**Background**
A hobbyist who experiments with obstacle avoidance and camera vision needs a home-made mobile robot platform. It is a wheeled indoor base that carries a laptop, which does the thinking, and a camera that turns and nods. It will be altered often. A small metalwork shop makes the parts and one person puts them together.

**Goals**
- Carry an open laptop of 315 × 255 mm and 3 kg.
- Drive at 0.4 m/s on smooth indoor floors, over joints 1 mm high.
- Turn round on the spot in a 900 mm corridor and pass a 600 mm gap.
- Hold the camera lens at least 500 mm above the floor, looking along the path. It pans 90° to each side and tilts from 10° down to 80° up.
- Sense walls and furniture ahead and behind, from 150 to 700 mm away.
- Run for one hour per charge. Charge in place; change the battery without tools.
- Have an emergency stop within reach while the laptop is open. It cuts all motion, and a 50 N palm push on it must not tip the robot.

**Constraints**
- Volume: one built, in one year.
- Height at most 800 mm at any camera angle.
- Mass at most 6 kg without the laptop, for lifting onto a bench.
- The camera is a 57 mm square board with four 3.2 mm holes on 48 × 22 mm. Its plugs stand 14 mm behind it, and it takes 6 to 15 V and a serial lead.
- Material and bought parts under €350, without laptop and camera.
- No moulds or other special tooling may be paid for. Assembly is with hand tools, and every joint that may change must come apart again.

# The design

**What the brief means in numbers**

I allow 4.8 kg for the robot, so 7.8 kg (76.5 N) with the laptop. Three cases size it: a floor joint at full load, a palm on the stop, and a push at camera height. "Mast end" and "castor end" name the two ends; the castor end leads.

**1. Two driven wheels and one castor**

Turning on the spot in a corridor suits two wheels driven at different speeds. A steered wheel needs a third drive and a linkage. An axle at mid-length needs a castor at each end, and a stiff frame on four supports can lift a driven wheel. So the axle lies 52 mm from the mast end and one castor carries the other end. The furthest corner is 404 mm from the axle's centre, which gives an 808 mm circle.

**2. Battery over the axle, laptop over the castor**

- One hour at the full 3.7 A takes 3.7 Ah. A 3.4 Ah battery falls short, so I take a sealed 12 V 7 Ah lead-acid block. It is cheap, and its 2.4 kg presses on the driven wheels.
- The laptop's centre is 199.5 mm from the axle. I estimate the bare robot's centre of mass at 28 mm from the axle and 118 mm high. With the castor trailing, 211 mm away, it carries (29.4 × 199.5 + 47.1 × 28) / 211 = 34 N.

**3. Wheel size follows from the floor joint**

- A 35 mm castor wheel under 34 N needs 12 N to climb 1 mm.
- A NEMA 17 stepper gives 0.25 N m running. On 65 mm wheels two of them push with 2 × 0.25 / 0.0325 = 15.4 N. On 100 mm wheels they give 10 N, which is too little.
- At 720°/s the wheels run at 0.41 m/s.
- Geared DC motors would push harder, but need gearboxes and encoders. Steppers move by counted steps and hold when still, which serves the cost.
- The wheel stands 12.5 mm beyond the front bearing's middle. It carries up to 23 N, with the castor turned forward, which bends the 5 mm shaft to 24 MPa. So the motor's own bearings carry the robot.

**4. Tipping toward the mast end**

Braking while reversing lifts the castor at 9.81 × 28 / 118 = 2.3 m/s². The controller ramps at 0.5 m/s². If the robot still rocks back, the rounded lower corners of the motor brackets touch the floor at 14.6°, before the balance point at about 18°.

**5. An open frame of stock profiles**

A 3 mm aluminium plate of 444 × 380 mm would weigh 1.4 kg and give no slots for wires. I use 6063-T6 angle and channel with 1.5 mm walls. Cross members lie on two 10 × 10 channels, whose slots hold the leads. A spanner cannot enter those slots, so they take self-clinching nuts.

The castor's cross member is the exception. With the castor turned forward, 30 N acts 21 mm from its axis. An open 20 × 15 angle would twist 3.6°; the closed length of a tube twists 0.02°. A milled block enters the tube through a window and takes the castor's screws.

**6. A propped mast**

A taller frame would add weight everywhere, so one 15 × 12 channel, 450 mm long, lifts the camera. With the laptop on and the castor turned forward, 19 N at camera height tips the robot over its castor, so I load the mast with 20 N. Held only by its two foot screws, 19 mm apart, it would load them with 20 × 505 / 19 = 530 N. A stay to a hoop behind the battery, 131 mm above the upper foot screw, takes 77 N instead.

**7. Two hobby servos move the camera**

- The tilting part weighs under 0.1 kg at about 50 mm: 0.05 N m, against 0.15 N m rated.
- Panning lifts nothing. About 0.2 kg at 50 mm, brought to 300°/s in 0.1 s, takes 0.03 N m.
- The pan bracket sits straight on the servo's horn. The tilt bracket also turns on a brass bush opposite its servo, so the horn does not carry it from one side.
- The camera stands on four posts under a sheet hood.

**8. Stop, sensing and wiring**

- Stop button, main switch and charge socket stand on a bracket beyond the castor end, 31 mm above the deck, with nothing over them. The bracket also ends the laptop's bay; two rubber corner stops close it with 1 mm of play lengthwise and 2 mm across.
- Four infrared sensors, 100 to 800 mm, look out from the corners. Stopping from 0.4 m/s takes 0.4² / (2 × 0.5) = 0.16 m.
- The controller board hangs under the deck at the battery's right end. A 5 A fuse covers the 3.7 A.
- Leads run in the side rails and up inside the mast. A slack loop beside the mast top lets the camera pan.

**Making one of each**

With one robot to build, nothing repays tooling.

- Frame, hoop, mast, platform and a spare sensor mount on the mast: 6063 profile, sawn and drilled. Slots, notches and the tube's window are milled.
- Motor brackets: 3 mm angle, with the 22.2 mm pilot bore and the motor's screw holes milled in one set-up so that they agree.
- Stay, battery ledge and stop, switch bracket, sensor plates: 1.5 mm 5052, laser-cut and, except the plates, bent. Camera brackets and hood: the same in 1 mm. Inside bend radii equal the thickness.
- Castor block: milled 6061. Hubs, posts and wheels: turned 6061; the wheels' spokes are milled. Bush: turned brass.
- Battery pad and corner stops: cut rubber sheet. Controller board: FR4.
- Bought: motors, servos, castor, battery, sensors, switches, fuse, O-ring tyres, fasteners.

**Putting it together**

1. Press the nuts into the side rails. Add front rail, castor tube, rear rail and bearers, with the board's standoffs already pressed in.
2. Fit battery stop, hoop uprights, battery lip and ledge.
3. Fit the castor, then the motors on their brackets, then the wheels on their hubs.
4. Fit sensors, mast, hoop bar, switch bracket, stay and board, then the battery pad and corner stops.
5. Fit the spare sensor mount, platform, pan unit, tilt unit and camera.
6. Tie the leads, set the battery in, strap it and plug it on last.

To change the battery, unplug it, open the strap, lift it 20 mm and draw it out sideways.

**Check against the brief**

- Laptop: met for its base, as the bay is 317 × 256 mm, and its weight, even all at the middle of the rear rail, gives 29.4 × 434 / (4 × 61) = 52 MPa, where 6063-T6 yields at about 170 MPa; the lid opens only a little past upright.
- 0.4 m/s: met by calculation, 0.41.
- 1 mm joints: 12 N needed, 15.4 N available; to be tested.
- 900 mm corridor: met, 808 mm. 600 mm gap: met, 510 mm over the shaft ends.
- Lens height: met, 566 mm at its lowest, tilted 15° down.
- Pan and tilt: met, ±90° and 15° down to 95° up.
- Sensing: met for walls. Missed for a chair leg on the centre line, which falls between the corner beams. Before release, ultrasonic sensors with overlapping beams must fill that gap at both ends. A usual beam of 30° is 2 × 150 × tan 15° = 80 mm wide at 150 mm, and the corner beams stand 380 to 400 mm apart, so the sensors' number, angles and mounts have to be worked out and tried on a chair leg.
- One hour: to be tested with the brakes fitted, since they draw current whenever they are held open, and lead-acid gives less than 7 Ah at this current: usually about 4.2 Ah over one hour. Beside the full 3.7 A, that leaves about 0.5 A for the brakes and ultrasonic sensors together, or the battery must be larger.
- Charging in place and battery change without tools: met.
- Stop: missed. It cuts the power to wheels and servos, but the robot then coasts, and how far is to be tested. There are no brakes, so the stop also releases the wheels, and on a slope the robot can roll. Before release, each driven wheel must get a spring-applied brake that closes when the stop cuts the power, strong enough to hold on a slope yet too weak to tip the robot. Without the laptop, the castor lifts at 4.8 × 2.3 = 11 N of braking, so each brake may give at most 11 × 0.0325 / 2 = 0.18 N m; two of these hold the loaded robot on slopes up to 8°. Still to be worked out are a 12 V brake that weak, its seat on the motor's shaft, and its current, for which the fuse leaves 1.3 A but the one-hour run less than 0.5 A. The model still lacks both these brakes and the ultrasonic sensors. The palm's 50 × 134.5 = 6,700 N mm faces 47.1 × 183 = 8,600 N mm from the robot's weight; to be tested, as the centre of mass is an estimate. The rear rail reaches about 90 MPa, sags 2 mm and twists about 3°.
- Height: met, 682 mm with the hood at its highest.
- Mass: met as drawn, 4.8 kg estimated; the brakes, ultrasonic sensors, stiffer bearers and any larger battery have to fit in the other 1.2 kg.
- Camera board: met; its plugs have 8 mm behind them, and it runs on the 12 V supply.
- No special tooling: met.
- Hand tools and joints that come apart: met for the screwed joints. The clinch nuts and standoffs need a vice to press them in and, like the glued rubber, stay in place.
- Cost: not costed, so the €350 isn't shown to hold; all material and bought parts have to be priced before release. Stock profiles, direct drive and hobby servos serve it; the brakes and ultrasonic sensors add to it.

Weak spots, of which I accept only the first:

- The castor will not climb a 3 mm sill.
- Each hoop upright has one foot screw, and the bearers under it are open angles. A 20 N push on the camera twists them by several degrees and brings their upstands near yield, so this stays open. Each upright must get a second foot screw, and the bearers a closed or thicker section, worked out for the stay's 77 N; then the mast's strength and sway need a test.
- The hoop stops the laptop's lid at roughly 6° past upright. The hobbyist has yet to say whether that is open enough; if not, the hoop must be lower or stand further from the bay.

design.py (build123d, millimetres) builds the pieces and their assembly, and ends with product, the parts list, where each made piece names the folder of its shop programs. Its other words: bodies: what moves as one, the first standing still; joins: how the copies of a body hold; joints: a tree, each at 0 in the pose drawn; flexible: thin and springy; rolls: how it runs on the floor; cables: drawn only; order: each copy with the way it comes from, and how far; show: about six seconds of the product at work; along: threaded on before the wire is fixed; in_place: wound, tied or threaded where it sits; carries: the load of its use; yearly: how many are made in a year; spec: the ratings, loads, sizes and flows of such a product; drives: what moves each axis; tools: tool points with their payload. Part 1 of 3:

FILE: design.py
"""Home-made mobile robot platform: a frame of aluminium profiles on two stepper wheels and a castor, with a pan-tilt camera on a mast."""
from collections import namedtuple
from math import cos, radians, sin, tan

from build123d import *

# It drives castor first, along +Y, where the camera looks. In the names, front is the mast end at y = 0, and rear is the castor end.

# ---- Holes
M3, M3_CLEAR, M3_CORE = 3, 3.4, 2.5
M4, M4_CLEAR, M4_CORE = 4, 4.5, 3.3
CLINCH_HOLE = 4.2  # for self-clinching nuts and standoffs, M3

# ---- Frame
WALL = 1.5
FRAME_W, FRAME_D, DECK_Z = 444, 380, 69
UNDER_DECK = DECK_Z - WALL
END_RAIL_H = 12
FRONT_RAIL_W, REAR_RAIL_W = 15, 45
SPARE_HOLE = 2.5
FRONT_SPARE_X, FRONT_SPARE_Z, REAR_SPARE_X = 19, 59.5, 61
SIDE_RAIL, SIDE_RAIL_END = 10, 370
SIDE_RAIL_Z = UNDER_DECK - SIDE_RAIL / 2
SIDE_SCREW_IN = 5
SIDE_SCREW_X = FRAME_W / 2 - SIDE_SCREW_IN
FRONT_SCREW_Y, REAR_SCREW_Y = 7.5, 360
LIP_L, LIP = 425, 15
LIP_SCREWS_X = (-200, -110, 110, 200)
BEARER_Y, FRONT_BEARER_W, REAR_BEARER_W, BEARER_H = 110, 50, 35, 15
FRONT_BEARER_SCREW_Y, REAR_BEARER_SCREW_Y = 68, 130
CASTOR_BEARER_Y, CASTOR_BEARER_W, CASTOR_BEARER_H = 270, 20, 15  # a closed tube, which the castor can't twist
CASTOR_BEARER_LAP, CASTOR_BEARER_SCREWS = 11, 10  # its top wall laps over each side rail
CASTOR_BEARER_SCREWS_Y = [CASTOR_BEARER_Y + s * CASTOR_BEARER_SCREWS / 2 for s in (-1, 1)]

# ---- The laptop's bay: between two corner stops and the switch bracket, with the laptop's hinge toward the hoop
LAPTOP, LAPTOP_PLAY = (315, 255), 1
BAY_X, BAY_Y = LAPTOP[0] / 2 + LAPTOP_PLAY, FRAME_D - LAPTOP[1] - LAPTOP_PLAY
CORNER_STOP_T, CORNER_STOP_LEGS, CORNER_STOP_R = 10, (24, 14), 1
CORNER_STOP_W = BAY_Y - BEARER_Y - WALL

# ---- Hoop and mast
HOOP_W, HOOP_H = 208, 153
UPRIGHT_W, UPRIGHT_D, HOOP_BAR = 15, 10, 15
HOOP_SCREW_IN = 7.5
HOOP_SCREW_X = HOOP_W / 2 - HOOP_SCREW_IN
HOOP_CORNER_SCREWS = [(4.5, 10.5), (10.5, 4.5)]  # in from the side, down from the top; the wall beside each nut keeps it from turning
HOOP_BAR_L = 204.5
HOOP_TOP = DECK_Z + HOOP_H
HOOP_BAR_Y = BEARER_Y - 2 * WALL - HOOP_BAR / 2
MAST_W, MAST_D, MAST_L = 15, 12, 450
MAST_FOOT = DECK_Z - END_RAIL_H
MAST_TOP = MAST_FOOT + MAST_L
MAST_FOOT_SCREWS_Z = (61, 80)
MAST_TOP_SCREWS_Z = (504, 496.8)  # the platform keeps the upper nut from turning
STAY_W, STAY_LEG, STAY_SCREW_Z = 15, 20, 211
STAY_L = HOOP_BAR_Y + HOOP_BAR / 2
SLEEVE_FROM, SLEEVE_L, SLEEVE_T, SLEEVE_SHRINK = 5, 85, 0.5, 0.04  # keeps the battery's blades off the stay
CROSSPIECE_L, CROSSPIECE_W, CROSSPIECE_H, CROSSPIECE_TOP = 60, 30, 15, 304
CROSSPIECE_NOTCH_W, CROSSPIECE_NOTCH_D, CROSSPIECE_NOTCH_R = 15.4, 15, 2.5
CROSSPIECE_SPARE_X, CROSSPIECE_SPARE_Y = (-24, -12, 12, 24), 7
CLEAT, CLEAT_T, CLEAT_L, CLEAT_SCREW = 15, 3, 12, 9.5
CLEAT_Y = -7
PLATFORM_L, PLATFORM_W, PLATFORM_H = 90, 30, 15
PLATFORM_TOP = MAST_TOP + WALL

# ---- Drive: NEMA 17 face (42.3 square, M3 on a 31 square, pilot 22, shaft 5)
AXLE_Y, TRACK = 52, 460
TYRE_OD, TYRE_CORD = 65, 2.4  # an O-ring of 55 x 2.5, stretched by a tenth
AXLE_Z = TYRE_OD / 2
MOTOR_SQUARE, MOTOR_SCREWS, MOTOR_PILOT, MOTOR_PILOT_H = 42.3, 31, 22, 2
FRONT_CAP, STACK, REAR_CAP = 8, 29, 10
MOTOR_L = FRONT_CAP + STACK + REAR_CAP
SHAFT, SHAFT_PLAY, SHAFT_L, SHAFT_FLAT = 5, 0.02, 35, 0.5
STACK_GROOVE = 1.2
ROTOR_D, AIR_GAP, ROTOR_TEETH, POLES, POLE_W = 22, 0.05, 50, 8, 3.6
BEARING_OD, BEARING_MID, BEARING_W = 16, 8.5, 5  # 625
TIE_SCREW_L, TIE_SCREW_SUNK = 39, 2.5
BRACKET_L, BRACKET_H, BRACKET_W, BRACKET_T = 100, 46, 12, 3
BRACKET_SCREWS, BRACKET_SCREW_IN, BRACKET_BORE = 64, 6, 22.2
BRACKET_CORNER = 2  # a skid: it meets the floor before the robot can overbalance toward the mast
BRACKET_X, BRACKET_TOP = SIDE_SCREW_X + BRACKET_SCREW_IN, UNDER_DECK - SIDE_RAIL
MOTOR_X = BRACKET_X - BRACKET_T
WHEEL_D, WHEEL_W, WHEEL_WEB, RIM_ID, RIM_CHAMFER = 63, 7, 3, 55, 0.5
GROOVE_W, GROOVE_ROOT = 2.5, 60.3
SPOKES, SPOKE_W, WINDOW_IN, WINDOW_OUT, WINDOW_R = 6, 5, 13.5, 26.5, 3.5
HUB_PILOT, HUB_PILOT_L, HUB_PILOT_PLAY, HUB_FLANGE, HUB_FLANGE_T = 8, 2.8, 0.04, 24, 5
HUB_BOSS, HUB_L, HUB_CHAMFER = 12, 16, 0.4
HUB_SCREWS, HUB_PCD, SET_SCREW_AT = 3, 18, 10
HUB_X = TRACK / 2 + WHEEL_WEB / 2

# ---- Castor
CASTOR_Y, CASTOR_TRAIL = 277, 14
CASTOR_H = DECK_Z - CASTOR_BEARER_H
CASTOR_PLATE, CASTOR_PLATE_T, CASTOR_SCREWS = (46, 32), 2, (36, 20)
CASTOR_D, CASTOR_HUB_D, CASTOR_W, CASTOR_GAP = 35, 30, 27, 12
BLOCK_L, BLOCK_W, BLOCK_H, BLOCK_PLAY = 46, 30, CASTOR_BEARER_H, 0.2
BLOCK_REBATE = CASTOR_BEARER_Y + CASTOR_BEARER_W / 2 - (CASTOR_Y - BLOCK_W / 2) + 0.5
BLOCK_WINDOW, BLOCK_WINDOW_R = 52, 2.5

# ---- Battery: 12 V 7 Ah block with F1 blades of 4.8 x 0.8
BATTERY, BATTERY_LID, BATTERY_FRONT = (151, 65, 94), 7, 25  # over the axle
BATTERY_Y, BATTERY_Z = BATTERY_FRONT + BATTERY[1] / 2, DECK_Z
BLADE_X, BLADE_Y, BLADE_Z, BLADE, BLADE_L = 60, 22, 4.6, (4.8, 0.8), 9
TERMINAL_POST, RECEPTACLE_D, RECEPTACLE_L = 7, 5.5, 28
FUSE_HOLDER_D, FUSE_HOLDER_L, FUSE_CAP_D, FUSE_CAP_L = 10, 45, 11.5, 16  # in-line, for a cartridge of 5 x 20
FUSE_X, FUSE_UP, FUSE_TIE_UP = 24, 34, 46  # it stands behind the battery, tied to a tab of the battery stop
STRAP_W, STRAP_T, STRAP_LAP, STRAP_SLOT = 12, 1.2, 45, (17, 3)
LEDGE_L, LEDGE_FRONT, LEDGE_EAR_H, LEDGE_SCREW_X = 140, 2.5, 9, 55
TONGUE_L, TONGUE_END, TONGUE_ROOT, TONGUE_RELIEF = 80, 40, 18, 2
PAD_L, PAD_W, PAD_R, PAD_Y = 76, 12, 1, 33
STOP_PLAY, STOP_WING, STOP_WING_Z = 1.5, 13, (5, 18)
STOP_FOOT_L, STOP_FOOT_W, STOP_TAB_W, STOP_TAB_H, STOP_CORNER = 144, 16, 10, 56, 3
STOP_SCREW_X, STOP_SCREW_Y = 51, 9.5
STOP_Y = BATTERY_FRONT + BATTERY[1] + STOP_PLAY
STOP_INSIDE = BATTERY[0] + 2 * STOP_PLAY

# ---- Switch bracket, outside the rear rail: the stop button stands above the laptop's base, with nothing over it
PANEL_L, PANEL_W, PANEL_H, PANEL_GUARD, PANEL_CORNER = 90, 35, 43, 31, 3
PANEL_Z = DECK_Z - END_RAIL_H
PANEL_SCREW_X, PANEL_SCREW_UP, PANEL_PITCH = 36, 5.5, 30
BUTTON_HOLE, TOGGLE_HOLE, JACK_HOLE = 16.2, 6.2, 8.2  # for bushes of 16, 6 and 8

# ---- Controller board, hung under the front bearer
BOARD_L, BOARD_W, BOARD_T, BOARD_R, BOARD_HOLE = 110, 75, 1.6, 2, 3.2
BOARD_X, BOARD_Y = 110, 65.5
BOARD_SCREWS = [(x, y) for x in (-50, 50) for y in (0.5, 32.5)] + [(8, 0.5)]  # the fifth takes the push on the battery's plug
STANDOFF_L = 16  # self-clinching: its head is pressed flush into the bearer
BOARD_TOP = DECK_Z - STANDOFF_L
SOCKET_X = {"camera supply": -50.5, "camera serial": -40.5, "pan": -29.5, "tilt": -20, "front left": -10.5, "rear left": -1,
            "rear right": 8.5, "front right": 18, "left motor": 30, "right motor": 45.5}
POWER_X, POWER_Y, POWER_PITCH = 2, -19, 3.96
SENSE_X, SENSE_Y, SENSE_PITCH = -21, -14, 2.5
USB_X, PLUG_DEPTH = -34, 4
PANEL_SOCKET_X, PANEL_PEG, PANEL_PEG_IN = 32, 3, 4.6  # Molex Micro-Fit 3.0, at the rear edge

# ---- Distance sensors: Sharp GP2D12 housing, holes 37 apart
SENSOR_SCREWS, SENSOR_LUG, SENSOR_LUG_T, SENSOR_BODY = 37, 7.5, 1.5, (29.5, 13, 6.5)
SENSOR_PLUG_Z, SENSOR_PLUG_END = 4, 16.5
FRONT_SENSOR_X, FRONT_SENSOR_Z = 189, 77
REAR_SENSOR_X, REAR_SENSOR_Z = 199.5, 62.5
SENSOR_PLATE, SENSOR_PLATE_R = (45, 18), 1
SENSOR_PLATE_DROP = SENSOR_PLATE[1] / 2 - (DECK_Z - REAR_SENSOR_Z)

# ---- Standard servo: holes on 48 x 10, spline of 24 teeth. Heights count from the top of its lugs
SERVO_L, SERVO_W, SERVO_BELOW, SERVO_ABOVE, SERVO_LUGS, SERVO_LUG_T = 40.4, 20, 29.5, 7, 54.4, 2.5
SERVO_SHAFT_OFF, SERVO_SCREWS, SERVO_WINDOW, SERVO_LEAD_Z = 10, (48, 10), (41, 20.6), -25.5
SERVO_BOSS, SPLINE_D, SPLINE_TEETH, SPLINE_FROM = 9, 6, 24, 9.5
HORN_D, HORN_T, HORN_TOP, HORN_PCD, HORN_CLEAR, HORN_CENTRE, HORN_THREAD = 24, 2, 15, 17, 2.4, 7, 7
HORN_PILOT, HORN_SPARE_PCD = 1.7, 19  # for tapping screws of 2.2
SERVO_HOLES = [(-SERVO_SHAFT_OFF + i * SERVO_SCREWS[0] / 2, j * SERVO_SCREWS[1] / 2) for i in (-1, 1) for j in (-1, 1)]
HORN_HOLES = [(HORN_PCD / 2 * i, HORN_PCD / 2 * j) for i, j in ((1, 0), (0, 1), (-1, 0), (0, -1))]

# ---- Pan-tilt unit
SHEET = 1
PAN_BASE_W, PAN_BASE_H, PAN_BASE_SCREWS = 63, 34, (77, 13)
PAN_X, PAN_Y = SERVO_SHAFT_OFF, WALL - PLATFORM_W / 2
PAN_SERVO_Z = PLATFORM_TOP + PAN_BASE_H - SHEET
PAN_Z = PAN_SERVO_Z + HORN_TOP
TILT_AHEAD, TILT_UP, TILT_POSE = 11, 28.5, -12
TILT_RANGE = (-15, 95)  # from level: plugs and leads clear the pan base at every pan angle, and the hood clears the cheeks
PAN_FLOOR = (-37, 20)
SERVO_CHEEK, CHEEK_GAP = 21, 1
TILT_HALF = SERVO_CHEEK + HORN_TOP
PIVOT_CHEEK = CHEEK_GAP - TILT_HALF
SERVO_CHEEK_TOP, PIVOT_CHEEK_TOP, CHEEK_NOSE, CHEEK_NOSE_FROM, CHEEK_CORNER = 47, 37, 30, 20, 4
TILT_WEB, TILT_BACK, TILT_Z, TILT_CORNER = 25, 18, (-12, 21), 5
BUSH_D, BUSH_PLAY, BUSH_BORE, BUSH_L, BUSH_FLANGE, BUSH_FLANGE_T, BUSH_CHAMFER = 5, 0.2, 3.1, 2.8, 8, 0.8, 0.2
POST_D, POST_L, POST_THREAD, POST_CHAMFER, POST_X, POSTS_Z = 6, 22, 9, 0.3, 24, (16, -6)
HOOD_W, HOOD_FOOT, HOOD_TOP, HOOD_REACH, HOOD_LIP, HOOD_DROOP, HOOD_CORNER = 68, 10, 33, 84, 10, 30, 2
CAMERA_BOARD, CAMERA_T, CAMERA_DROP, LENS_Z, LENS_D, LENS_TIP = 57, 1.6, 3.5, 2, 13, 33
CAMERA_Y = TILT_WEB + SHEET + POST_L
CAMERA_FOOT = -CAMERA_DROP - CAMERA_BOARD / 2
CAMERA_LEADS = {"video": (-25, -3), "supply": (-20, -3), "serial": (21, -2)}  # at the board's lower corners, furthest from the pan axis
POSTS = [(i * POST_X, z) for z in POSTS_Z for i in (-1, 1)]

# ---- Ties, plugs and the camera's flat cable
TIE_W, TIE_T, TIE_HEAD = 3.6, 1, 4.5
RAIL_TIES_X, MAST_TIES_Z, SIDE_TIES_Y = (-164, 102, 162), (92, 227, 364), (252, 329)
TIE_MOUNT, TIE_MOUNT_AT, TIE_BRIDGE, TIE_BRIDGE_Z = 19, (196, 348), 9, (3.1, 4.5)
USB_TIE_Y, PANEL_TIE_AT, TIED_LEAD = 135, (110, 346), 4.5  # under the deck
COUPLING, COUPLING_X, COUPLING_Z = (10, 3.8, 24), -0.8, {"pan": 320, "tilt": 400}  # where the servos' leads plug into their extensions
FLAT_CORES, FLAT_PITCH = 8, 1.25
WRAP_R, WRAP_FROM, WRAP_PITCH, WRAP_TURNS, WRAP_CORE_STEP = 4.7, 30, 24, 9, 1.65
LOOP_FREE = (6, 8)  # the turns of the wrap between which the loop gives as the camera pans
PHONO_AT, PHONO_D, PHONO_L = (-143, 66), 9, 24
USB_PLUG_AT, USB_PLUG = (65, 120), (16, 28, 8)
USB_TURN_Y, USB_LAND_X, USB_FOLD = 175, 10, (-120, 142)  # the lead reaches either side of the laptop; unplugged, it lies folded on the rear bearer
USB_D = 3.5

X, Y, Z = Vector(1, 0, 0), Vector(0, 1, 0), Vector(0, 0, 1)
LOW = (Align.CENTER, Align.CENTER, Align.MIN)
HIGH = (Align.CENTER, Align.CENTER, Align.MAX)
SIDES = (1, -1)


# ---- Sections and features that many pieces share

def angle_section(w, h, wall=WALL):
    """An angle across X: its corner on the axis, legs along Y and Z."""
    with BuildSketch(Plane.YZ) as section:
        Polygon((0, 0), (w, 0), (w, wall), (wall, wall), (wall, h), (0, h), align=None)
    return section.sketch


def channel_section(w, h):
    """A channel across X: its back on the axis, flanges along Z."""
    with BuildSketch(Plane.YZ) as section:
        Rectangle(w, h, align=(Align.CENTER, Align.MIN))
        with Locations((0, WALL)):
            Rectangle(w - 2 * WALL, h, align=(Align.CENTER, Align.MIN), mode=Mode.SUBTRACT)
    return section.sketch


def folded_section(plane, middle_line, t):
    """A sheet of thickness t, folded along its middle line with an inside radius of t."""
    points = [Vector(p) for p in middle_line]
    normals = [Z.cross(b - a).normalized() for a, b in zip(points, points[1:])]
    mitres = [(a + b) / (1 + a.dot(b)) * t / 2 for a, b in zip(normals[:1] + normals, normals + normals[-1:])]
    with BuildSketch(plane) as section:
        Polygon(*[p - m for p, m in zip(points, mitres)], *[p + m for p, m in zip(points, mitres)][::-1], align=None)
        for corner, mitre, before, after in zip(points[1:], mitres[1:], normals, normals[1:]):
            inward = mitre if before.cross(after).Z > 0 else -mitre
            fillet(section.vertices().sort_by_distance(corner + inward)[0], t)
            fillet(section.vertices().sort_by_distance(corner - inward)[0], 2 * t)
    return section.sketch


def toothed_section(outer, root, teeth, turn=0):
    with BuildSketch() as section:
        pitch = 360 / teeth
        Polygon(*[(d / 2 * cos(radians(turn + pitch * (k + f))), d / 2 * sin(radians(turn + pitch * (k + f))))
                  for k in range(teeth) for d, f in ((root, 0), (outer, 0.15), (outer, 0.5), (root, 0.65))], align=None)
    return section.sketch


Bore = namedtuple("Bore", "at along d depth")


def in_base(spots, d=M3_CLEAR, depth=WALL):
    """Holes at (x, y) through an angle's first leg or a channel's back."""
    return [Bore((x, y, 0), (0, 0, 1), d, depth) for x, y in spots]


def in_leg(spots, d=M3_CLEAR, face=0, way=1, depth=WALL):
    """Holes at (x, z) through an angle's second leg or a channel's flange."""
    return [Bore((x, face, z), (0, way, 0), d, depth) for x, z in spots]


def drill(holes):
    for hole in holes:
        with Locations(Plane(hole.at, z_dir=hole.along)):
            Cylinder(hole.d / 2, hole.depth, align=LOW, mode=Mode.SUBTRACT)


def sensor_screws_x(middle):
    return [s * middle + i * SENSOR_SCREWS / 2 for s in SIDES for i in SIDES]


# ---- Frame

LEDGE_HOLES = in_base([(s * LEDGE_SCREW_X, FRONT_SCREW_Y) for s in SIDES])
FRONT_RAIL_HOLES = (in_base([(x, FRONT_SCREW_Y) for x in (-SIDE_SCREW_X, *LIP_SCREWS_X, SIDE_SCREW_X)]) + LEDGE_HOLES
                    + in_leg([(0, DECK_Z - MAST_FOOT_SCREWS_Z[0])])
                    + in_leg([(s * FRONT_SPARE_X, DECK_Z - FRONT_SPARE_Z) for s in SIDES], SPARE_HOLE))


def make_front_rail():
    with BuildPart() as rail:
        extrude(angle_section(FRONT_RAIL_W, END_RAIL_H), FRAME_W / 2, both=True)
        drill(FRONT_RAIL_HOLES)
    return rail.part


LIP_HOLES = (in_base([(x, FRONT_SCREW_Y) for x in LIP_SCREWS_X]) + LEDGE_HOLES
             + in_leg([(0, MAST_FOOT_SCREWS_Z[1] - DECK_Z)] + [(x, FRONT_SENSOR_Z - DECK_Z) for x in sensor_screws_x(FRONT_SENSOR_X)]))


def make_battery_lip():
    with BuildPart() as lip:
        extrude(angle_section(LIP, LIP), LIP_L / 2, both=True)
        drill(LIP_HOLES)
    return lip.part


BRACKET_SCREWS_Y = [AXLE_Y + s * BRACKET_SCREWS / 2 for s in SIDES]
SIDE_RAIL_HOLES = in_leg([(y, SIDE_SCREW_IN) for y in sorted((FRONT_SCREW_Y, *BRACKET_SCREWS_Y, FRONT_BEARER_SCREW_Y, REAR_BEARER_SCREW_Y,
                                                              *CASTOR_BEARER_SCREWS_Y, REAR_SCREW_Y))], CLINCH_HOLE, -SIDE_RAIL / 2, depth=SIDE_RAIL)


def make_side_rail():
    """Drilled through both flanges, so that one piece serves left and right. Its slot has no room for a spanner: it takes self-clinching nuts."""
    with BuildPart() as rail:
        extrude(Pos(WALL, 0, 0) * channel_section(SIDE_RAIL, SIDE_RAIL), SIDE_RAIL_END - WALL, dir=X)
        drill(SIDE_RAIL_HOLES)
    return rail.part


HOOP_FOOT_HOLES = in_leg([(s * HOOP_SCREW_X, WALL + HOOP_SCREW_IN) for s in SIDES])
STANDOFF_HOLES = in_base([(-BOARD_X - x, BEARER_Y - BOARD_Y - y) for x, y in BOARD_SCREWS], CLINCH_HOLE)
BEARER_SLOT_Y = BEARER_Y - BATTERY_FRONT - BATTERY[1] - STRAP_SLOT[1] / 2
FRONT_BEARER_HOLES = (in_base([(s * SIDE_SCREW_X, BEARER_Y - FRONT_BEARER_SCREW_Y) for s in SIDES]
                              + [(s * STOP_SCREW_X, BEARER_Y - STOP_Y - STOP_SCREW_Y) for s in SIDES]) + STANDOFF_HOLES + HOOP_FOOT_HOLES)
REAR_BEARER_HOLES = in_base([(s * SIDE_SCREW_X, REAR_BEARER_SCREW_Y - BEARER_Y) for s in SIDES]) + HOOP_FOOT_HOLES


def make_front_bearer():
    with BuildPart() as bearer:
        extrude(angle_section(FRONT_BEARER_W, BEARER_H), FRAME_W / 2, both=True)
        with BuildSketch():
            with Locations((0, BEARER_SLOT_Y)):
                SlotOverall(*STRAP_SLOT)
        extrude(amount=WALL, mode=Mode.SUBTRACT)
        drill(FRONT_BEARER_HOLES)
    return bearer.part


def make_rear_bearer():
    with BuildPart() as bearer:
        extrude(angle_section(REAR_BEARER_W, BEARER_H), FRAME_W / 2, both=True)
        drill(REAR_BEARER_HOLES)
    return bearer.part


CASTOR_HOLES = [(i * CASTOR_SCREWS[0] / 2, j * CASTOR_SCREWS[1] / 2) for j in (-1, 1) for i in SIDES]
CASTOR_BEARER_HOLES = ([Bore((s * SIDE_SCREW_X, y - CASTOR_BEARER_Y, CASTOR_BEARER_H / 2), (0, 0, -1), M3_CLEAR, WALL) for s in SIDES for y in CASTOR_BEARER_SCREWS_Y]
                       + [Bore((x, CASTOR_Y + y - CASTOR_BEARER_Y, -CASTOR_BEARER_H / 2), (0, 0, 1), M4_CLEAR, WALL) for x, y in CASTOR_HOLES[:2]])


def make_castor_bearer():
    """A rectangular tube, cut back to its top wall at both ends, with a window for the castor block."""
    with BuildPart() as bearer:
        with BuildSketch(Plane.YZ):
            Rectangle(CASTOR_BEARER_W, CASTOR_BEARER_H)
            Rectangle(CASTOR_BEARER_W - 2 * WALL, CASTOR_BEARER_H - 2 * WALL, mode=Mode.SUBTRACT)
        extrude(amount=FRAME_W / 2, both=True)
        with Locations(*[(s * FRAME_W / 2, 0, CASTOR_BEARER_H / 2 - WALL) for s in SIDES]):
            Box(2 * CASTOR_BEARER_LAP, CASTOR_BEARER_W, CASTOR_BEARER_H, align=HIGH, mode=Mode.SUBTRACT)
        with BuildSketch(Plane.XZ.offset(-CASTOR_BEARER_W / 2)):
            RectangleRounded(BLOCK_WINDOW, CASTOR_BEARER_H - 2 * WALL, BLOCK_WINDOW_R)
        extrude(amount=WALL, mode=Mode.SUBTRACT)
        drill(CASTOR_BEARER_HOLES)
    return bearer.part


def make_castor_block():
    """Its tongue fills the castor bearer, and is clamped to the bearer's lower wall."""
    with BuildPart() as block:
        Box(BLOCK_L, BLOCK_W, BLOCK_H, align=LOW)
        for z, depth in ((0, WALL), (BLOCK_H - WALL - BLOCK_PLAY, WALL + BLOCK_PLAY)):
            with Locations((0, -BLOCK_W / 2, z)):
                Box(BLOCK_L, BLOCK_REBATE, depth, align=(Align.CENTER, Align.MIN, Align.MIN), mode=Mode.SUBTRACT)
        with Locations(*CASTOR_HOLES):
            Hole(M4 / 2)
    return block.part


REAR_RAIL_HOLES = (in_base([(s * SIDE_SCREW_X, FRAME_D - REAR_SCREW_Y) for s in SIDES])
                   + in_leg([(x, DECK_Z - REAR_SENSOR_Z) for x in sensor_screws_x(REAR_SENSOR_X) + [-REAR_SPARE_X, REAR_SPARE_X]])
                   + in_leg([(s * PANEL_SCREW_X, END_RAIL_H - PANEL_SCREW_UP) for s in SIDES]))


def make_rear_rail():
    with BuildPart() as rail:
        extrude(angle_section(REAR_RAIL_W, END_RAIL_H), FRAME_W / 2, both=True)
        drill(REAR_RAIL_HOLES)
    return rail.part


def make_corner_stop():
    """Takes a corner of the laptop at its origin. Turned over, it serves the other side."""
    across, along = CORNER_STOP_LEGS
    with BuildPart() as stop:
        with BuildSketch():
            Polygon((0, 0), (-across, 0), (-across, -CORNER_STOP_W), (CORNER_STOP_W, -CORNER_STOP_W), (CORNER_STOP_W, along), (0, along), align=None)
            fillet(vertices(), CORNER_STOP_R)
        extrude(amount=CORNER_STOP_T / 2, both=True)
    return stop.part


def make_sensor_plate():
    with BuildPart() as plate:
        with BuildSketch():
            with Locations((0, -SENSOR_PLATE_DROP)):
                RectangleRounded(*SENSOR_PLATE, SENSOR_PLATE_R)
            with GridLocations(SENSOR_SCREWS, 0, 2, 1):
                Circle(M3_CLEAR / 2, mode=Mode.SUBTRACT)
        extrude(amount=-WALL)
    return plate.part


# ---- Hoop and mast

UPRIGHT_HOLES = in_base([(HOOP_SCREW_IN - HOOP_H / 2, HOOP_SCREW_IN)] + [(HOOP_H / 2 - down, inward) for inward, down in HOOP_CORNER_SCREWS])
LEFT_UPRIGHT_HOLES = [hole._replace(at=(-hole.at[0], *hole.at[1:])) for hole in UPRIGHT_HOLES]


def make_hoop_upright():
    with BuildPart() as upright:
        extrude(angle_section(UPRIGHT_W, UPRIGHT_D), HOOP_H / 2, both=True)
        drill(UPRIGHT_HOLES)
    return upright.part


def make_left_hoop_upright():
    right = make_hoop_upright()
    with BuildPart() as upright:
        add(right)
        mirror(about=Plane.YZ, mode=Mode.REPLACE)
    return upright.part


HOOP_BAR_HOLES = in_base([(0, 0)]) + in_leg([(s * (HOOP_W / 2 - inward), down) for s in SIDES for inward, down in HOOP_CORNER_SCREWS], face=-HOOP_BAR / 2)


def make_hoop_bar():
    with BuildPart() as bar:
        extrude(channel_section(HOOP_BAR, HOOP_BAR), HOOP_BAR_L / 2, both=True)
        drill(HOOP_BAR_HOLES)
    return bar.part


CLEAT_TOP = CROSSPIECE_TOP - WALL
MAST_HOLES = (in_base([(z - MAST_FOOT, 0) for z in (*MAST_FOOT_SCREWS_Z, STAY_SCREW_Z, *MAST_TOP_SCREWS_Z)])
              + in_leg([(CLEAT_TOP - CLEAT_SCREW - MAST_FOOT, -CLEAT_Y)], face=MAST_W / 2, way=-1))


def make_mast():
    with BuildPart() as mast:
        extrude(channel_section(MAST_W, MAST_D), MAST_L, dir=X)
        drill(MAST_HOLES)
    return mast.part


STAY_FOLD = [(WALL / 2, WALL - STAY_LEG), (WALL / 2, WALL / 2), (STAY_L, WALL / 2)]


def make_mast_stay():
    with BuildPart() as stay:
        extrude(folded_section(Plane.YZ, STAY_FOLD, WALL), STAY_W / 2, both=True)
        drill(in_base([(0, HOOP_BAR_Y)]) + in_leg([(0, STAY_SCREW_Z - HOOP_TOP)]))
    return stay.part


def make_stay_sleeve():
    with BuildPart() as sleeve:
        with BuildSketch():
            RectangleRounded(STAY_W + 2 * SLEEVE_T, WALL + 2 * SLEEVE_T, SLEEVE_T)
            Rectangle(STAY_W - SLEEVE_SHRINK, WALL - SLEEVE_SHRINK, mode=Mode.SUBTRACT)
        extrude(amount=SLEEVE_L)
    return sleeve.part


CLEAT_SCREW_X = MAST_W / 2 + CLEAT_SCREW
CROSSPIECE_HOLES = (in_base([(CLEAT_SCREW_X, CROSSPIECE_W + CLEAT_Y)])
                    + in_base([(x, CROSSPIECE_SPARE_Y) for x in CROSSPIECE_SPARE_X], SPARE_HOLE))


def make_crosspiece():
    """A mount for one more sensor; its notch goes round the mast."""
    with BuildPart() as piece:
        extrude(angle_section(CROSSPIECE_W, CROSSPIECE_H), CROSSPIECE_L / 2, both=True)
        with BuildSketch():
            with Locations((0, CROSSPIECE_W)):
                RectangleRounded(CROSSPIECE_NOTCH_W, 2 * CROSSPIECE_NOTCH_D, CROSSPIECE_NOTCH_R)
        extrude(amount=WALL, mode=Mode.SUBTRACT)
        drill(CROSSPIECE_HOLES)
    return piece.part


CLEAT_HOLES = in_base([(0, CLEAT_SCREW)], depth=CLEAT_T) + in_leg([(0, CLEAT_SCREW)], depth=CLEAT_T)


def make_cleat():
    with BuildPart() as cleat:
        extrude(angle_section(CLEAT, CLEAT, CLEAT_T), CLEAT_L / 2, both=True)
        drill(CLEAT_HOLES)
    return cleat.part


PAN_BASE_HOLES = [(i * PAN_BASE_SCREWS[0] / 2, j * PAN_BASE_SCREWS[1] / 2) for i in SIDES for j in SIDES]
PLATFORM_HOLES = in_base([(x, PLATFORM_W / 2 + y) for x, y in PAN_BASE_HOLES]) + in_leg([(0, PLATFORM_TOP - z) for z in MAST_TOP_SCREWS_Z])


def make_platform():
    with BuildPart() as platform:
        extrude(angle_section(PLATFORM_W, PLATFORM_H), PLATFORM_L / 2, both=True)
        drill(PLATFORM_HOLES)
    return platform.part


# ---- Drive

MOTOR_HOLES = [(i * MOTOR_SCREWS / 2, j * MOTOR_SCREWS / 2) for i in SIDES for j in SIDES]
BRACKET_AXLE = BRACKET_TOP - AXLE_Z
BRACKET_HOLES = in_leg([(s * BRACKET_SCREWS / 2, BRACKET_SCREW_IN) for s in SIDES], depth=BRACKET_T)


def make_motor_bracket():
    with BuildPart() as bracket:
        extrude(angle_section(BRACKET_H, BRACKET_W, BRACKET_T), BRACKET_L / 2, both=True)
        fillet(bracket.edges().filter_by(Axis.Z).group_by(Axis.Y)[-1], BRACKET_CORNER)
        drill(in_base([(0, BRACKET_AXLE)], BRACKET_BORE, BRACKET_T))
        drill(in_base([(x, BRACKET_AXLE + y) for x, y in MOTOR_HOLES], depth=BRACKET_T) + BRACKET_HOLES)
    return bracket.part


def wheel_window():
    """The opening between two spokes, on the X axis."""
    with BuildSketch() as window:
        Circle(WINDOW_OUT)
        Circle(WINDOW_IN, mode=Mode.SUBTRACT)
        apex, spread = SPOKE_W / 2 / sin(radians(180 / SPOKES)), WHEEL_D * tan(radians(180 / SPOKES))
        Polygon((apex, 0), (apex + WHEEL_D, -spread), (apex + WHEEL_D, spread), align=None, mode=Mode.INTERSECT)
        fillet([v for v in window.vertices() if abs(v.Y) > 1], WINDOW_R)
    return window.sketch


HUB_HOLES = [(HUB_PCD / 2 * cos(radians(a)), HUB_PCD / 2 * sin(radians(a))) for a in range(30, 390, 360 // HUB_SCREWS)]


def make_wheel():
    with BuildPart() as wheel:
        Cylinder(WHEEL_D / 2, WHEEL_W)
        chamfer(wheel.edges().filter_by(GeomType.CIRCLE), RIM_CHAMFER)
        with BuildSketch(Plane.XZ):
            with Locations(((GROOVE_ROOT + GROOVE_W) / 2, 0)):
                Circle(GROOVE_W / 2)
                Rectangle(GROOVE_W, GROOVE_W, align=(Align.MIN, Align.CENTER))
        revolve(axis=Axis.Z, mode=Mode.SUBTRACT)
        with Locations(Plane.XY.offset(WHEEL_WEB / 2), Plane.YX.offset(WHEEL_WEB / 2)):
            Cylinder(RIM_ID / 2, WHEEL_W, align=LOW, mode=Mode.SUBTRACT)
        window = wheel_window()
        with BuildSketch():
            with PolarLocations(0, SPOKES):
                add(window)
        extrude(amount=WHEEL_W, both=True, mode=Mode.SUBTRACT)
        Hole(HUB_PILOT / 2)
        chamfer(wheel.edges().filter_by(GeomType.CIRCLE).filter_by(lambda e: abs(e.radius - HUB_PILOT / 2) < 0.01).sort_by(Axis.Z)[-1], RIM_CHAMFER)
        with Locations(*HUB_HOLES):
            Hole(M3_CLEAR / 2)
    return wheel.part


def make_hub():
    with BuildPart() as hub:
        Cylinder(HUB_FLANGE / 2, HUB_FLANGE_T, align=LOW)
        Cylinder(HUB_BOSS / 2, HUB_L, align=LOW)
        Cylinder((HUB_PILOT - HUB_PILOT_PLAY) / 2, HUB_PILOT_L, align=HIGH)
        rims = hub.edges().filter_by(GeomType.CIRCLE)
        chamfer([rims.sort_by(Axis.Z)[0], rims.sort_by(Axis.Z)[-1], *rims.group_by(SortBy.RADIUS)[-1]], HUB_CHAMFER)
        Hole(SHAFT / 2)
        chamfer(hub.edges().filter_by(GeomType.CIRCLE).group_by(SortBy.RADIUS)[0].sort_by(Axis.Z)[0], HUB_CHAMFER)
        with Locations(*HUB_HOLES):
            Hole(M3 / 2)
        drill([Bore((0, 0, SET_SCREW_AT), (0, 1, 0), M3, HUB_BOSS)])
    return hub.part


def make_tyre():
    with BuildPart() as tyre:
        Torus((TYRE_OD - TYRE_CORD) / 2, TYRE_CORD / 2)
    return tyre.part


# ---- Stepper motor (bought): shaft along Z

def motor_outline(corner, z):
    with BuildSketch(Plane.XY.offset(z)) as outline:
        Rectangle(MOTOR_SQUARE, MOTOR_SQUARE)
        chamfer(outline.vertices(), corner)
        with Locations(*MOTOR_HOLES):
            Circle(M3 / 2, mode=Mode.SUBTRACT)
    return outline.sketch


def coil_room(z):
    with BuildSketch(Plane.XY.offset(z)) as room:
        Circle(18)
        Circle(10, mode=Mode.SUBTRACT)
    return room.sketch


def make_stepper_front_cap():
    with BuildPart() as cap:
        extrude(motor_outline(3, 0), -FRONT_CAP)
        Cylinder(MOTOR_PILOT / 2, MOTOR_PILOT_H, align=LOW)
        extrude(coil_room(-FRONT_CAP), 5, mode=Mode.SUBTRACT)
        Cylinder(BEARING_OD / 2, FRONT_CAP, align=HIGH, mode=Mode.SUBTRACT)
        Hole(5)
    return cap.part


REAR_BEARING_Z, MOTOR_LEAD_Z = 2 - MOTOR_L, 6 - MOTOR_L


def make_stepper_rear_cap():
    with BuildPart() as cap:
        extrude(motor_outline(3, -MOTOR_L), REAR_CAP)
        extrude(coil_room(REAR_CAP - MOTOR_L), -6, mode=Mode.SUBTRACT)
        with Locations((0, 0, REAR_BEARING_Z)):
            Cylinder(BEARING_OD / 2, REAR_CAP, align=LOW, mode=Mode.SUBTRACT)
        Hole(5)
        drill([Bore((x, y, -MOTOR_L), (0, 0, 1), 6, TIE_SCREW_SUNK) for x, y in MOTOR_HOLES])
        drill([Bore((0, 15, MOTOR_LEAD_Z), (0, 1, 0), 4, 10)])
    return cap.part


def make_stepper_stator():
    with BuildPart() as stator:
        extrude(motor_outline(4.5, -FRONT_CAP), -STACK)
        with BuildSketch(Plane.XY.offset(-FRONT_CAP)):
            RegularPolygon(17, POLES, major_radius=False, rotation=180 / POLES)
            Circle(12.4, mode=Mode.SUBTRACT)
            with PolarLocations(14.5, POLES):
                Rectangle(6, POLE_W, mode=Mode.SUBTRACT)
            with PolarLocations(12, POLES, 180 / POLES):
                Rectangle(3, 1.6)
            Circle(ROTOR_D / 2 + AIR_GAP)
            with PolarLocations(MOTOR_SQUARE / 2, 4):
                Circle(STACK_GROOVE / 2)
        extrude(amount=-STACK, mode=Mode.SUBTRACT)
    return stator.part


def make_stepper_windings():
    with BuildPart() as coils:
        with Locations((0, 0, -FRONT_CAP - STACK / 2)):
            with PolarLocations(14.7, POLES):
                Box(3.6, 9.4, STACK + 7)
        fillet(coils.edges().filter_by(lambda e: abs(e.length - 3.6) < 0.01), 3)
        with Locations((0, 0, -FRONT_CAP - STACK / 2)):
            with PolarLocations(14.7, POLES):
                Box(4, POLE_W, STACK, mode=Mode.SUBTRACT)
        with BuildSketch(Plane.XY.offset(-FRONT_CAP - STACK - 3)):
            Circle(15.7)
            Circle(13.7, mode=Mode.SUBTRACT)
        extrude(amount=-1.5)
    return coils.part


def make_stepper_rotor():
    """Two toothed cups, half a tooth apart, with the magnet between them."""
    cup = (STACK - 4) / 2
    with BuildPart() as rotor:
        Cylinder((SHAFT - SHAFT_PLAY) / 2, SHAFT_L, align=LOW)
        Cylinder(SHAFT / 2, -REAR_BEARING_Z, align=HIGH)
        with Locations((0, 0, -BEARING_W)):
            Cylinder(3.5, -REAR_BEARING_Z - 2 * BEARING_W, align=HIGH)
        with Locations((0, 0, -FRONT_CAP - STACK / 2)):
            Cylinder(9.5, 2)
        extrude(Pos(0, 0, -FRONT_CAP - 1) * toothed_section(ROTOR_D, ROTOR_D - 1.2, ROTOR_TEETH), cup, dir=-Z)
        extrude(Pos(0, 0, 1 - FRONT_CAP - STACK) * toothed_section(ROTOR_D, ROTOR_D - 1.2, ROTOR_TEETH, 180 / ROTOR_TEETH), cup, dir=Z)
        with Locations((0, SHAFT / 2, SHAFT_L)):
            Box(SHAFT, 2 * SHAFT_FLAT, 24, align=HIGH, mode=Mode.SUBTRACT)
    return rotor.part


def make_ring(outer, inner, height):
    with BuildPart() as ring:
        Cylinder(outer / 2, height, align=LOW)
        Hole(inner / 2)
    return ring.part


# ---- Castor (bought): its origin is on top of the plate, on the swivel axis

CASTOR_AXLE = (0, CASTOR_TRAIL, CASTOR_D / 2 - CASTOR_H)


def make_castor_plate():
    with BuildPart() as plate:
        with BuildSketch():
            RectangleRounded(*CASTOR_PLATE, 4)
            with Locations(*CASTOR_HOLES):
                Circle(M4_CLEAR / 2, mode=Mode.SUBTRACT)
        extrude(amount=-CASTOR_PLATE_T)
        Cylinder(9, 7, align=HIGH)
        Cylinder(3.5, 28, align=HIGH)
        with Locations((0, 0, -26)):
            Cylinder(4, 2, align=HIGH)
    return plate.part


def make_castor_body():
    with BuildPart() as body:
        with BuildSketch(Plane.YZ):
            with Locations(CASTOR_AXLE[1:]):
                Circle(CASTOR_HUB_D / 2)
            Polygon((-5.5, -12), (-5.5, -32), (2, -46), (22, -26), (6, -12), align=None)
        extrude(amount=CASTOR_GAP / 2 - 0.2, both=True)
        with Locations((0, 0, -7)):
            Cylinder(7.5, 12, align=HIGH)
        Cylinder(3.55, 28.1, align=HIGH, mode=Mode.SUBTRACT)
        with Locations((0, 0, -25.9)):
            Cylinder(4.1, 2.2, align=HIGH, mode=Mode.SUBTRACT)
        with Locations(Plane(CASTOR_AXLE, z_dir=X)):
            Hole(2.55)
    return body.part


def make_castor_wheels():
    with BuildPart() as wheels:
        Cylinder(CASTOR_HUB_D / 2, CASTOR_W)
        Cylinder(CASTOR_HUB_D / 2, CASTOR_GAP, mode=Mode.SUBTRACT)
        Cylinder(2.5, CASTOR_GAP)
    return wheels.part


def make_castor_tread():
    with BuildPart() as tread:
        Cylinder(CASTOR_D / 2, (CASTOR_W - CASTOR_GAP) / 2)
        fillet(tread.edges().filter_by(GeomType.CIRCLE), 1.5)
        Hole(CASTOR_HUB_D / 2)
    return tread.part


# ---- Battery and its fittings

def make_battery():
    length, width, height = BATTERY
    with BuildPart() as battery:
        Box(length, width, height, align=LOW)
        fillet(battery.edges().filter_by(Axis.Z), 2.5)
        chamfer(battery.edges().group_by(Axis.Z)[-1], 0.8)
        with BuildSketch(Plane.XY.offset(height - BATTERY_LID)):
            Rectangle(length + 2, width + 2)
            RectangleRounded(length - 1, width - 1, 2, mode=Mode.SUBTRACT)
        extrude(amount=0.8, mode=Mode.SUBTRACT)
        with BuildSketch(Plane.XY.offset(height)):  # the seam round the valve cover
            RectangleRounded(136, 24, 3)
            RectangleRounded(134.5, 22.5, 2.3, mode=Mode.SUBTRACT)
        extrude(amount=-0.5, mode=Mode.SUBTRACT)
        drill([Bore((BLADE_X, s * BLADE_Y, height), (0, 0, -1), TERMINAL_POST, TERMINAL_POST) for s in SIDES])
    return battery.part


def make_battery_blade():
    with BuildPart() as blade:
        extrude(folded_section(Plane.XZ, [(0, 0), (0, BLADE_Z), (-BLADE_L, BLADE_Z)], BLADE[1]), BLADE[0] / 2, both=True)
        Cylinder(TERMINAL_POST / 2, TERMINAL_POST, align=HIGH)
    return blade.part


def make_receptacle():
    """An insulated blade receptacle, its mouth at z = 0."""
    with BuildPart() as sleeve:
        with BuildSketch():
            RectangleRounded(4.5, 7.5, 1)
        extrude(amount=10)
        with Locations((0, 0, 10)):
            Cylinder(RECEPTACLE_D / 2, RECEPTACLE_L - 14, align=LOW)
        with Locations((0, 0, RECEPTACLE_L - 4)):
            Cone(RECEPTACLE_D / 2, 1.8, 4, align=LOW)
        Box(BLADE[1], BLADE[0], 7, align=LOW, mode=Mode.SUBTRACT)
    return sleeve.part


def make_fuse_holder():
    """Its ribbed cap, at the top, unscrews to change the fuse."""
    with BuildPart() as holder:
        Cylinder(FUSE_HOLDER_D / 2, FUSE_HOLDER_L, align=LOW)
        chamfer(holder.edges().filter_by(GeomType.CIRCLE), 2.5)
        extrude(Pos(0, 0, FUSE_HOLDER_L - FUSE_CAP_L - 3) * toothed_section(FUSE_CAP_D, FUSE_CAP_D - 0.8, 16), FUSE_CAP_L)
    return holder.part


def make_battery_strap():
    """Runs round battery, ledge and front bearer, and closes on itself on top of the battery."""
    front, rear, top = BATTERY_FRONT, BATTERY_FRONT + BATTERY[1], BATTERY_Z + BATTERY[2]
    held = [(front, UNDER_DECK - WALL), (TONGUE_END, UNDER_DECK - WALL), (rear, UNDER_DECK), (rear, top), (front, top)]
    with BuildPart() as strap:
        with BuildSketch(Plane.YZ):
            Polygon(*held, align=None)
            offset(amount=STRAP_T)
            with Locations((BATTERY_Y, top)):
                Rectangle(STRAP_LAP, 2 * STRAP_T, align=(Align.CENTER, Align.MIN))
            Polygon(*held, align=None, mode=Mode.SUBTRACT)
        extrude(amount=STRAP_W / 2, both=True)
    return strap.part


LEDGE_SLOT_Y = BATTERY_FRONT - STRAP_SLOT[1] / 2
LEDGE_EAR_Y = BATTERY_FRONT - STOP_PLAY - WALL / 2
LEDGE_FOLD = [(LEDGE_FRONT, WALL / 2), (LEDGE_EAR_Y, WALL / 2), (LEDGE_EAR_Y, WALL + LEDGE_EAR_H)]


def make_battery_ledge():
    """Hangs under the front rail: its tongue carries the front of the battery, and its two ears close the bay."""
    from_front = (Align.CENTER, Align.MIN, Align.MIN)
    with BuildPart() as ledge:
        extrude(folded_section(Plane.YZ, LEDGE_FOLD, WALL), LEDGE_L / 2, both=True)
        with Locations((0, TONGUE_ROOT, 0)):
            Box(TONGUE_L + 2 * TONGUE_RELIEF, TONGUE_END, 2 * LEDGE_EAR_H, align=from_front, mode=Mode.SUBTRACT)
            Box(TONGUE_L, TONGUE_END - TONGUE_ROOT, WALL, align=from_front)
        fillet(ledge.edges().filter_by(Axis.Y).group_by(Axis.Z)[-1] + ledge.edges().filter_by(Axis.Z).group_by(Axis.Y)[-1], STOP_CORNER)
        with BuildSketch():
            with Locations((0, LEDGE_SLOT_Y)):
                SlotOverall(*STRAP_SLOT)
        extrude(amount=WALL, mode=Mode.SUBTRACT)
        drill(LEDGE_HOLES)
    return ledge.part


def make_battery_pad():
    with BuildPart() as pad:
        with BuildSketch():
            RectangleRounded(PAD_L, PAD_W, PAD_R)
        extrude(amount=WALL)
    return pad.part


STOP_FOOT_FOLD = [(STOP_FOOT_W, WALL / 2), (WALL / 2, WALL / 2), (WALL / 2, STOP_WING_Z[1])]
STOP_WING_FOLD = [(s * (STOP_INSIDE + WALL) / 2, y) for s, y in ((-1, -STOP_WING), (-1, WALL / 2), (1, WALL / 2), (1, -STOP_WING))]


def make_battery_stop():
    """Its wall and wings close the battery bay, and are low, so that the battery comes out well under the stay. Its tab carries the fuse holder."""
    with BuildPart() as stop:
        extrude(folded_section(Plane.YZ, STOP_FOOT_FOLD, WALL), STOP_FOOT_L / 2, both=True)
        extrude(folded_section(Plane.XY.offset(STOP_WING_Z[0]), STOP_WING_FOLD, WALL), STOP_WING_Z[1] - STOP_WING_Z[0], dir=Z)
        with Locations((FUSE_X, WALL / 2, STOP_TAB_H)):
            Box(STOP_TAB_W, WALL, STOP_TAB_H - STOP_WING_Z[1], align=HIGH)
        short = stop.edges().filter_by(GeomType.LINE).filter_by(lambda e: abs(e.length - WALL) < 0.01)
        fillet([e for e in short if e.center().Y > STOP_FOOT_W - 0.1 or e.center().Y < 0.1 - STOP_WING or abs(e.center().X - FUSE_X) < STOP_TAB_W], STOP_CORNER)
        drill(in_base([(s * STOP_SCREW_X, STOP_SCREW_Y) for s in SIDES]))
    return stop.part


# ---- Switches and controller

PANEL_FOLD = [(WALL / 2, 0), (WALL / 2, PANEL_H - WALL / 2), (PANEL_W - WALL / 2, PANEL_H - WALL / 2), (PANEL_W - WALL / 2, PANEL_H - PANEL_GUARD)]
PANEL_HOLES = [Bore((x, PANEL_W / 2, PANEL_H), (0, 0, -1), d, WALL) for x, d in ((0, BUTTON_HOLE), (PANEL_PITCH, TOGGLE_HOLE), (-PANEL_PITCH, JACK_HOLE))]


def make_switch_bracket():
    """Its top carries stop button, main switch and charge socket. Its inner wall ends the laptop's bay, and its outer wall guards the terminals."""
    with BuildPart() as bracket:
        extrude(folded_section(Plane.YZ, PANEL_FOLD, WALL), PANEL_L / 2, both=True)
        fillet(bracket.edges().filter_by(Axis.Y).filter_by(lambda e: abs(e.length - WALL) < 0.01), PANEL_CORNER)
        drill(PANEL_HOLES + in_leg([(s * PANEL_SCREW_X, PANEL_SCREW_UP) for s in SIDES]))
    return bracket.part


def make_stop_button():
    with BuildPart() as button:
        Cylinder(10, 4, align=LOW)
        Cylinder(6, 12, align=LOW)
        with Locations((0, 0, 12)):
            Cylinder(14, 9, align=LOW)
        fillet(button.edges().sort_by(Axis.Z)[-1], 5)
        Cylinder(8, 12, align=HIGH)
        with Locations((0, 0, -12)):
            Box(11, 11, 12, align=HIGH)
            with GridLocations(6, 0, 2, 1):
                Box(0.5, 2.8, 18, align=HIGH)
    return button.part


def make_main_switch():
    with BuildPart() as switch:
        with Locations((0, 0, -WALL)):
            Box(13, 8, 10, align=HIGH)
            with GridLocations(6, 0, 2, 1):
                Box(0.8, 2, 15, align=HIGH)
            Cylinder(3, 5 + WALL, align=LOW)
        with Locations((0, 0, 5)):
            Cone(1.3, 1.6, 9.5, align=LOW)
    return switch.part

def make_charge_socket():
    """For a barrel plug of 5.5 x 2.1. Its body is plastic, so that the frame stays off the battery's minus."""
    with BuildPart() as socket:
        Cylinder(5.5, 2, align=LOW)
        Cylinder(4, 11, align=HIGH)
        with GridLocations(4, 0, 2, 1):
            Box(0.5, 2.5, 16, align=HIGH)
        with Locations((0, 0, 2)):
            Cylinder(2.85, 9.5, align=HIGH, mode=Mode.SUBTRACT)
        Cylinder(1, 9, align=HIGH)
    return socket.part


def make_controller_board():
    with BuildPart() as board:
        with BuildSketch():
            RectangleRounded(BOARD_L, BOARD_W, BOARD_R)
            with Locations(*BOARD_SCREWS):
                Circle(BOARD_HOLE / 2, mode=Mode.SUBTRACT)
            with Locations((PANEL_SOCKET_X, BOARD_W / 2 - PANEL_PEG_IN)):
                Circle(PANEL_PEG / 2, mode=Mode.SUBTRACT)
        extrude(amount=BOARD_T)
    return board.part


# ---- Distance sensor (bought): its back at z = 0, its plug toward -Y

def make_distance_sensor():
    length, height, depth = SENSOR_BODY
    with BuildPart() as sensor:
        with BuildSketch():
            SlotCenterToCenter(SENSOR_SCREWS, SENSOR_LUG)
            with GridLocations(SENSOR_SCREWS, 0, 2, 1):
                Circle(1.6, mode=Mode.SUBTRACT)
        extrude(amount=SENSOR_LUG_T)
        Box(length, height, depth, align=LOW)
        Box(length, 8.4, 11.5, align=LOW)
        with Locations((-10, 0)):
            Box(7.5, 7.2, 13.5, align=LOW)
        with Locations((5.6, 0)):
            Box(16.3, 7.2, 13.5, align=LOW)
        drill([Bore((x, 0, 13.5), (0, 0, -1), 5.6, 1) for x in (-10, 10)])
    return sensor.part


def make_sensor_plug():
    with BuildPart() as plug:
        with Locations((0, -SENSOR_BODY[1] / 2, SENSOR_PLUG_Z)):
            Box(10, 6, 5, align=(Align.CENTER, Align.MAX, Align.CENTER))
            Box(7.8, SENSOR_PLUG_END - SENSOR_BODY[1] / 2, 4, align=(Align.CENTER, Align.MAX, Align.CENTER))
    return plug.part


# ---- Servo (bought): shaft along Z, the top of its lugs at z = 0

def make_servo_case():
    with BuildPart() as case:
        with BuildSketch(Plane.XY.offset(-SERVO_BELOW)):
            with Locations((-SERVO_SHAFT_OFF, 0)):
                RectangleRounded(SERVO_L, SERVO_W, 1.5)
        extrude(amount=SERVO_BELOW + SERVO_ABOVE)
        with Locations(Location((-SERVO_SHAFT_OFF - SERVO_L / 2, 0, SERVO_ABOVE), (0, 45, 0))):
            Box(5, SERVO_W, 5, mode=Mode.SUBTRACT)
        with BuildSketch():
            with Locations((-SERVO_SHAFT_OFF, 0)):
                RectangleRounded(SERVO_LUGS, SERVO_W - 1, 2)
            with Locations(*SERVO_HOLES):
                Circle(M3_CLEAR / 2, mode=Mode.SUBTRACT)
        extrude(amount=-SERVO_LUG_T)
        with BuildSketch(Plane.XY.offset(-5.5), Plane.XY.offset(6 - SERVO_BELOW)):  # the seams of cover and bottom
            with Locations((-SERVO_SHAFT_OFF, 0)):
                Rectangle(SERVO_L + 1, SERVO_W + 1)
                RectangleRounded(SERVO_L - 0.6, SERVO_W - 0.6, 1.2, mode=Mode.SUBTRACT)
        extrude(amount=0.4, mode=Mode.SUBTRACT)
        Cylinder(6.5, SERVO_BOSS, align=LOW)
        with Locations((SERVO_L / 2 - SERVO_SHAFT_OFF, 0, SERVO_LEAD_Z)):
            Box(3, 6, 3.4)
        Cylinder(SPLINE_D / 2 + 0.03, SERVO_BOSS, align=LOW, mode=Mode.SUBTRACT)
        Cylinder(8.2, 4.1, align=LOW, mode=Mode.SUBTRACT)
    return case.part


def make_servo_output():
    with BuildPart() as output:
        extrude(toothed_section(16, 14.4, 42), 4)
        Cylinder(SPLINE_D / 2, SPLINE_FROM, align=LOW)
        extrude(Pos(0, 0, SPLINE_FROM) * toothed_section(SPLINE_D - 0.1, SPLINE_D - 0.7, SPLINE_TEETH), HORN_TOP - HORN_T - SPLINE_FROM)
        drill([Bore((0, 0, HORN_TOP - HORN_T), (0, 0, -1), M3, HORN_THREAD)])
    return output.part


def make_servo_horn():
    with BuildPart() as horn:
        with Locations((0, 0, HORN_TOP)):
            Cylinder(HORN_D / 2, HORN_T, align=HIGH)
            Cylinder(4.5, HORN_TOP - SPLINE_FROM, align=HIGH)
        extrude(Pos(0, 0, SPLINE_FROM) * toothed_section(SPLINE_D - 0.1, SPLINE_D - 0.7, SPLINE_TEETH), HORN_TOP - HORN_T - SPLINE_FROM, mode=Mode.SUBTRACT)
        Hole(1.6)
        with Locations(*HORN_HOLES):
            Hole(HORN_PILOT / 2)
        with PolarLocations(HORN_SPARE_PCD / 2, 4, 45):
            Hole(HORN_PILOT / 2)
    return horn.part


# ---- Pan-tilt unit

def servo_cutout():
    with BuildSketch() as cutout:
        with Locations((-SERVO_SHAFT_OFF, 0)):
            RectangleRounded(*SERVO_WINDOW, 1)
        with Locations(*SERVO_HOLES):
            Circle(M3_CLEAR / 2)
    return cutout.sketch


def horn_cutout():
    with BuildSketch() as cutout:
        Circle(HORN_CENTRE / 2)
        with Locations(*HORN_HOLES):
            Circle(HORN_CLEAR / 2)
    return cutout.sketch


PAN_BASE_HALF = [((PAN_BASE_W - SHEET) / 2, PAN_BASE_H - SHEET / 2), ((PAN_BASE_W - SHEET) / 2, SHEET / 2), (PLATFORM_L / 2, SHEET / 2)]
PAN_BASE_FOLD = [(-x, z) for x, z in PAN_BASE_HALF[::-1]] + PAN_BASE_HALF


def make_pan_base():
    with BuildPart() as base:
        extrude(folded_section(Plane.XZ, PAN_BASE_FOLD, SHEET), PLATFORM_W / 2, both=True)
        extrude(Pos(SERVO_SHAFT_OFF, 0, PAN_BASE_H) * servo_cutout(), -SHEET, mode=Mode.SUBTRACT)
        drill(in_base(PAN_BASE_HOLES, depth=SHEET))
    return base.part


CHEEK_ROOT = 2 * SHEET
BACK, FORE = PAN_FLOOR
SERVO_CHEEK_OUTLINE = [(FORE, CHEEK_ROOT), (FORE, CHEEK_NOSE_FROM - (CHEEK_NOSE - FORE)), (CHEEK_NOSE, CHEEK_NOSE_FROM), (CHEEK_NOSE, SERVO_CHEEK_TOP - 2 * CHEEK_CORNER),
                       (CHEEK_NOSE - 2 * CHEEK_CORNER, SERVO_CHEEK_TOP), (BACK + CHEEK_CORNER, SERVO_CHEEK_TOP), (BACK, SERVO_CHEEK_TOP - CHEEK_CORNER), (BACK, CHEEK_ROOT)]
PIVOT_CHEEK_OUTLINE = [(FORE, CHEEK_ROOT), (FORE, PIVOT_CHEEK_TOP - CHEEK_CORNER), (FORE - CHEEK_CORNER, PIVOT_CHEEK_TOP),
                       (BACK + CHEEK_CORNER, PIVOT_CHEEK_TOP), (BACK, PIVOT_CHEEK_TOP - CHEEK_CORNER), (BACK, CHEEK_ROOT)]
PAN_BRACKET_FOLD = [(x + SHEET / 2, z) for x, z in ((PIVOT_CHEEK, 2 * CHEEK_ROOT), (PIVOT_CHEEK, SHEET / 2), (SERVO_CHEEK, SHEET / 2), (SERVO_CHEEK, 2 * CHEEK_ROOT))]


def make_pan_bracket():
    with BuildPart() as bracket:
        extrude(folded_section(Plane.XZ.offset(-BACK), PAN_BRACKET_FOLD, SHEET), FORE - BACK, dir=Y)
        for x, outline in ((PIVOT_CHEEK, PIVOT_CHEEK_OUTLINE), (SERVO_CHEEK, SERVO_CHEEK_OUTLINE)):
            with BuildSketch(Plane.YZ.offset(x)):
                Polygon(*outline, align=None)
            extrude(amount=SHEET, dir=X)
        extrude(horn_cutout(), SHEET, mode=Mode.SUBTRACT)
        extrude(Plane((SERVO_CHEEK, TILT_AHEAD, TILT_UP), Y, X) * servo_cutout(), SHEET, mode=Mode.SUBTRACT)
        drill([Bore((PIVOT_CHEEK, TILT_AHEAD, TILT_UP), (1, 0, 0), M3_CLEAR, SHEET)])
    return bracket.part


TILT_FOLD = [(s * (TILT_HALF + SHEET / 2), y) for s, y in ((-1, -TILT_BACK), (-1, TILT_WEB + SHEET / 2), (1, TILT_WEB + SHEET / 2), (1, -TILT_BACK))]


def make_tilt_bracket():
    with BuildPart() as bracket:
        extrude(folded_section(Plane.XY.offset(TILT_Z[0]), TILT_FOLD, SHEET), TILT_Z[1] - TILT_Z[0], dir=Z)
        chamfer(bracket.edges().filter_by(Axis.X).group_by(Axis.Y)[0], TILT_CORNER)
        extrude(Plane.YZ.offset(TILT_HALF) * horn_cutout(), SHEET, mode=Mode.SUBTRACT)
        drill([Bore((-TILT_HALF, 0, 0), (-1, 0, 0), BUSH_D, SHEET)] + in_leg(POSTS, face=TILT_WEB, depth=SHEET))
    return bracket.part
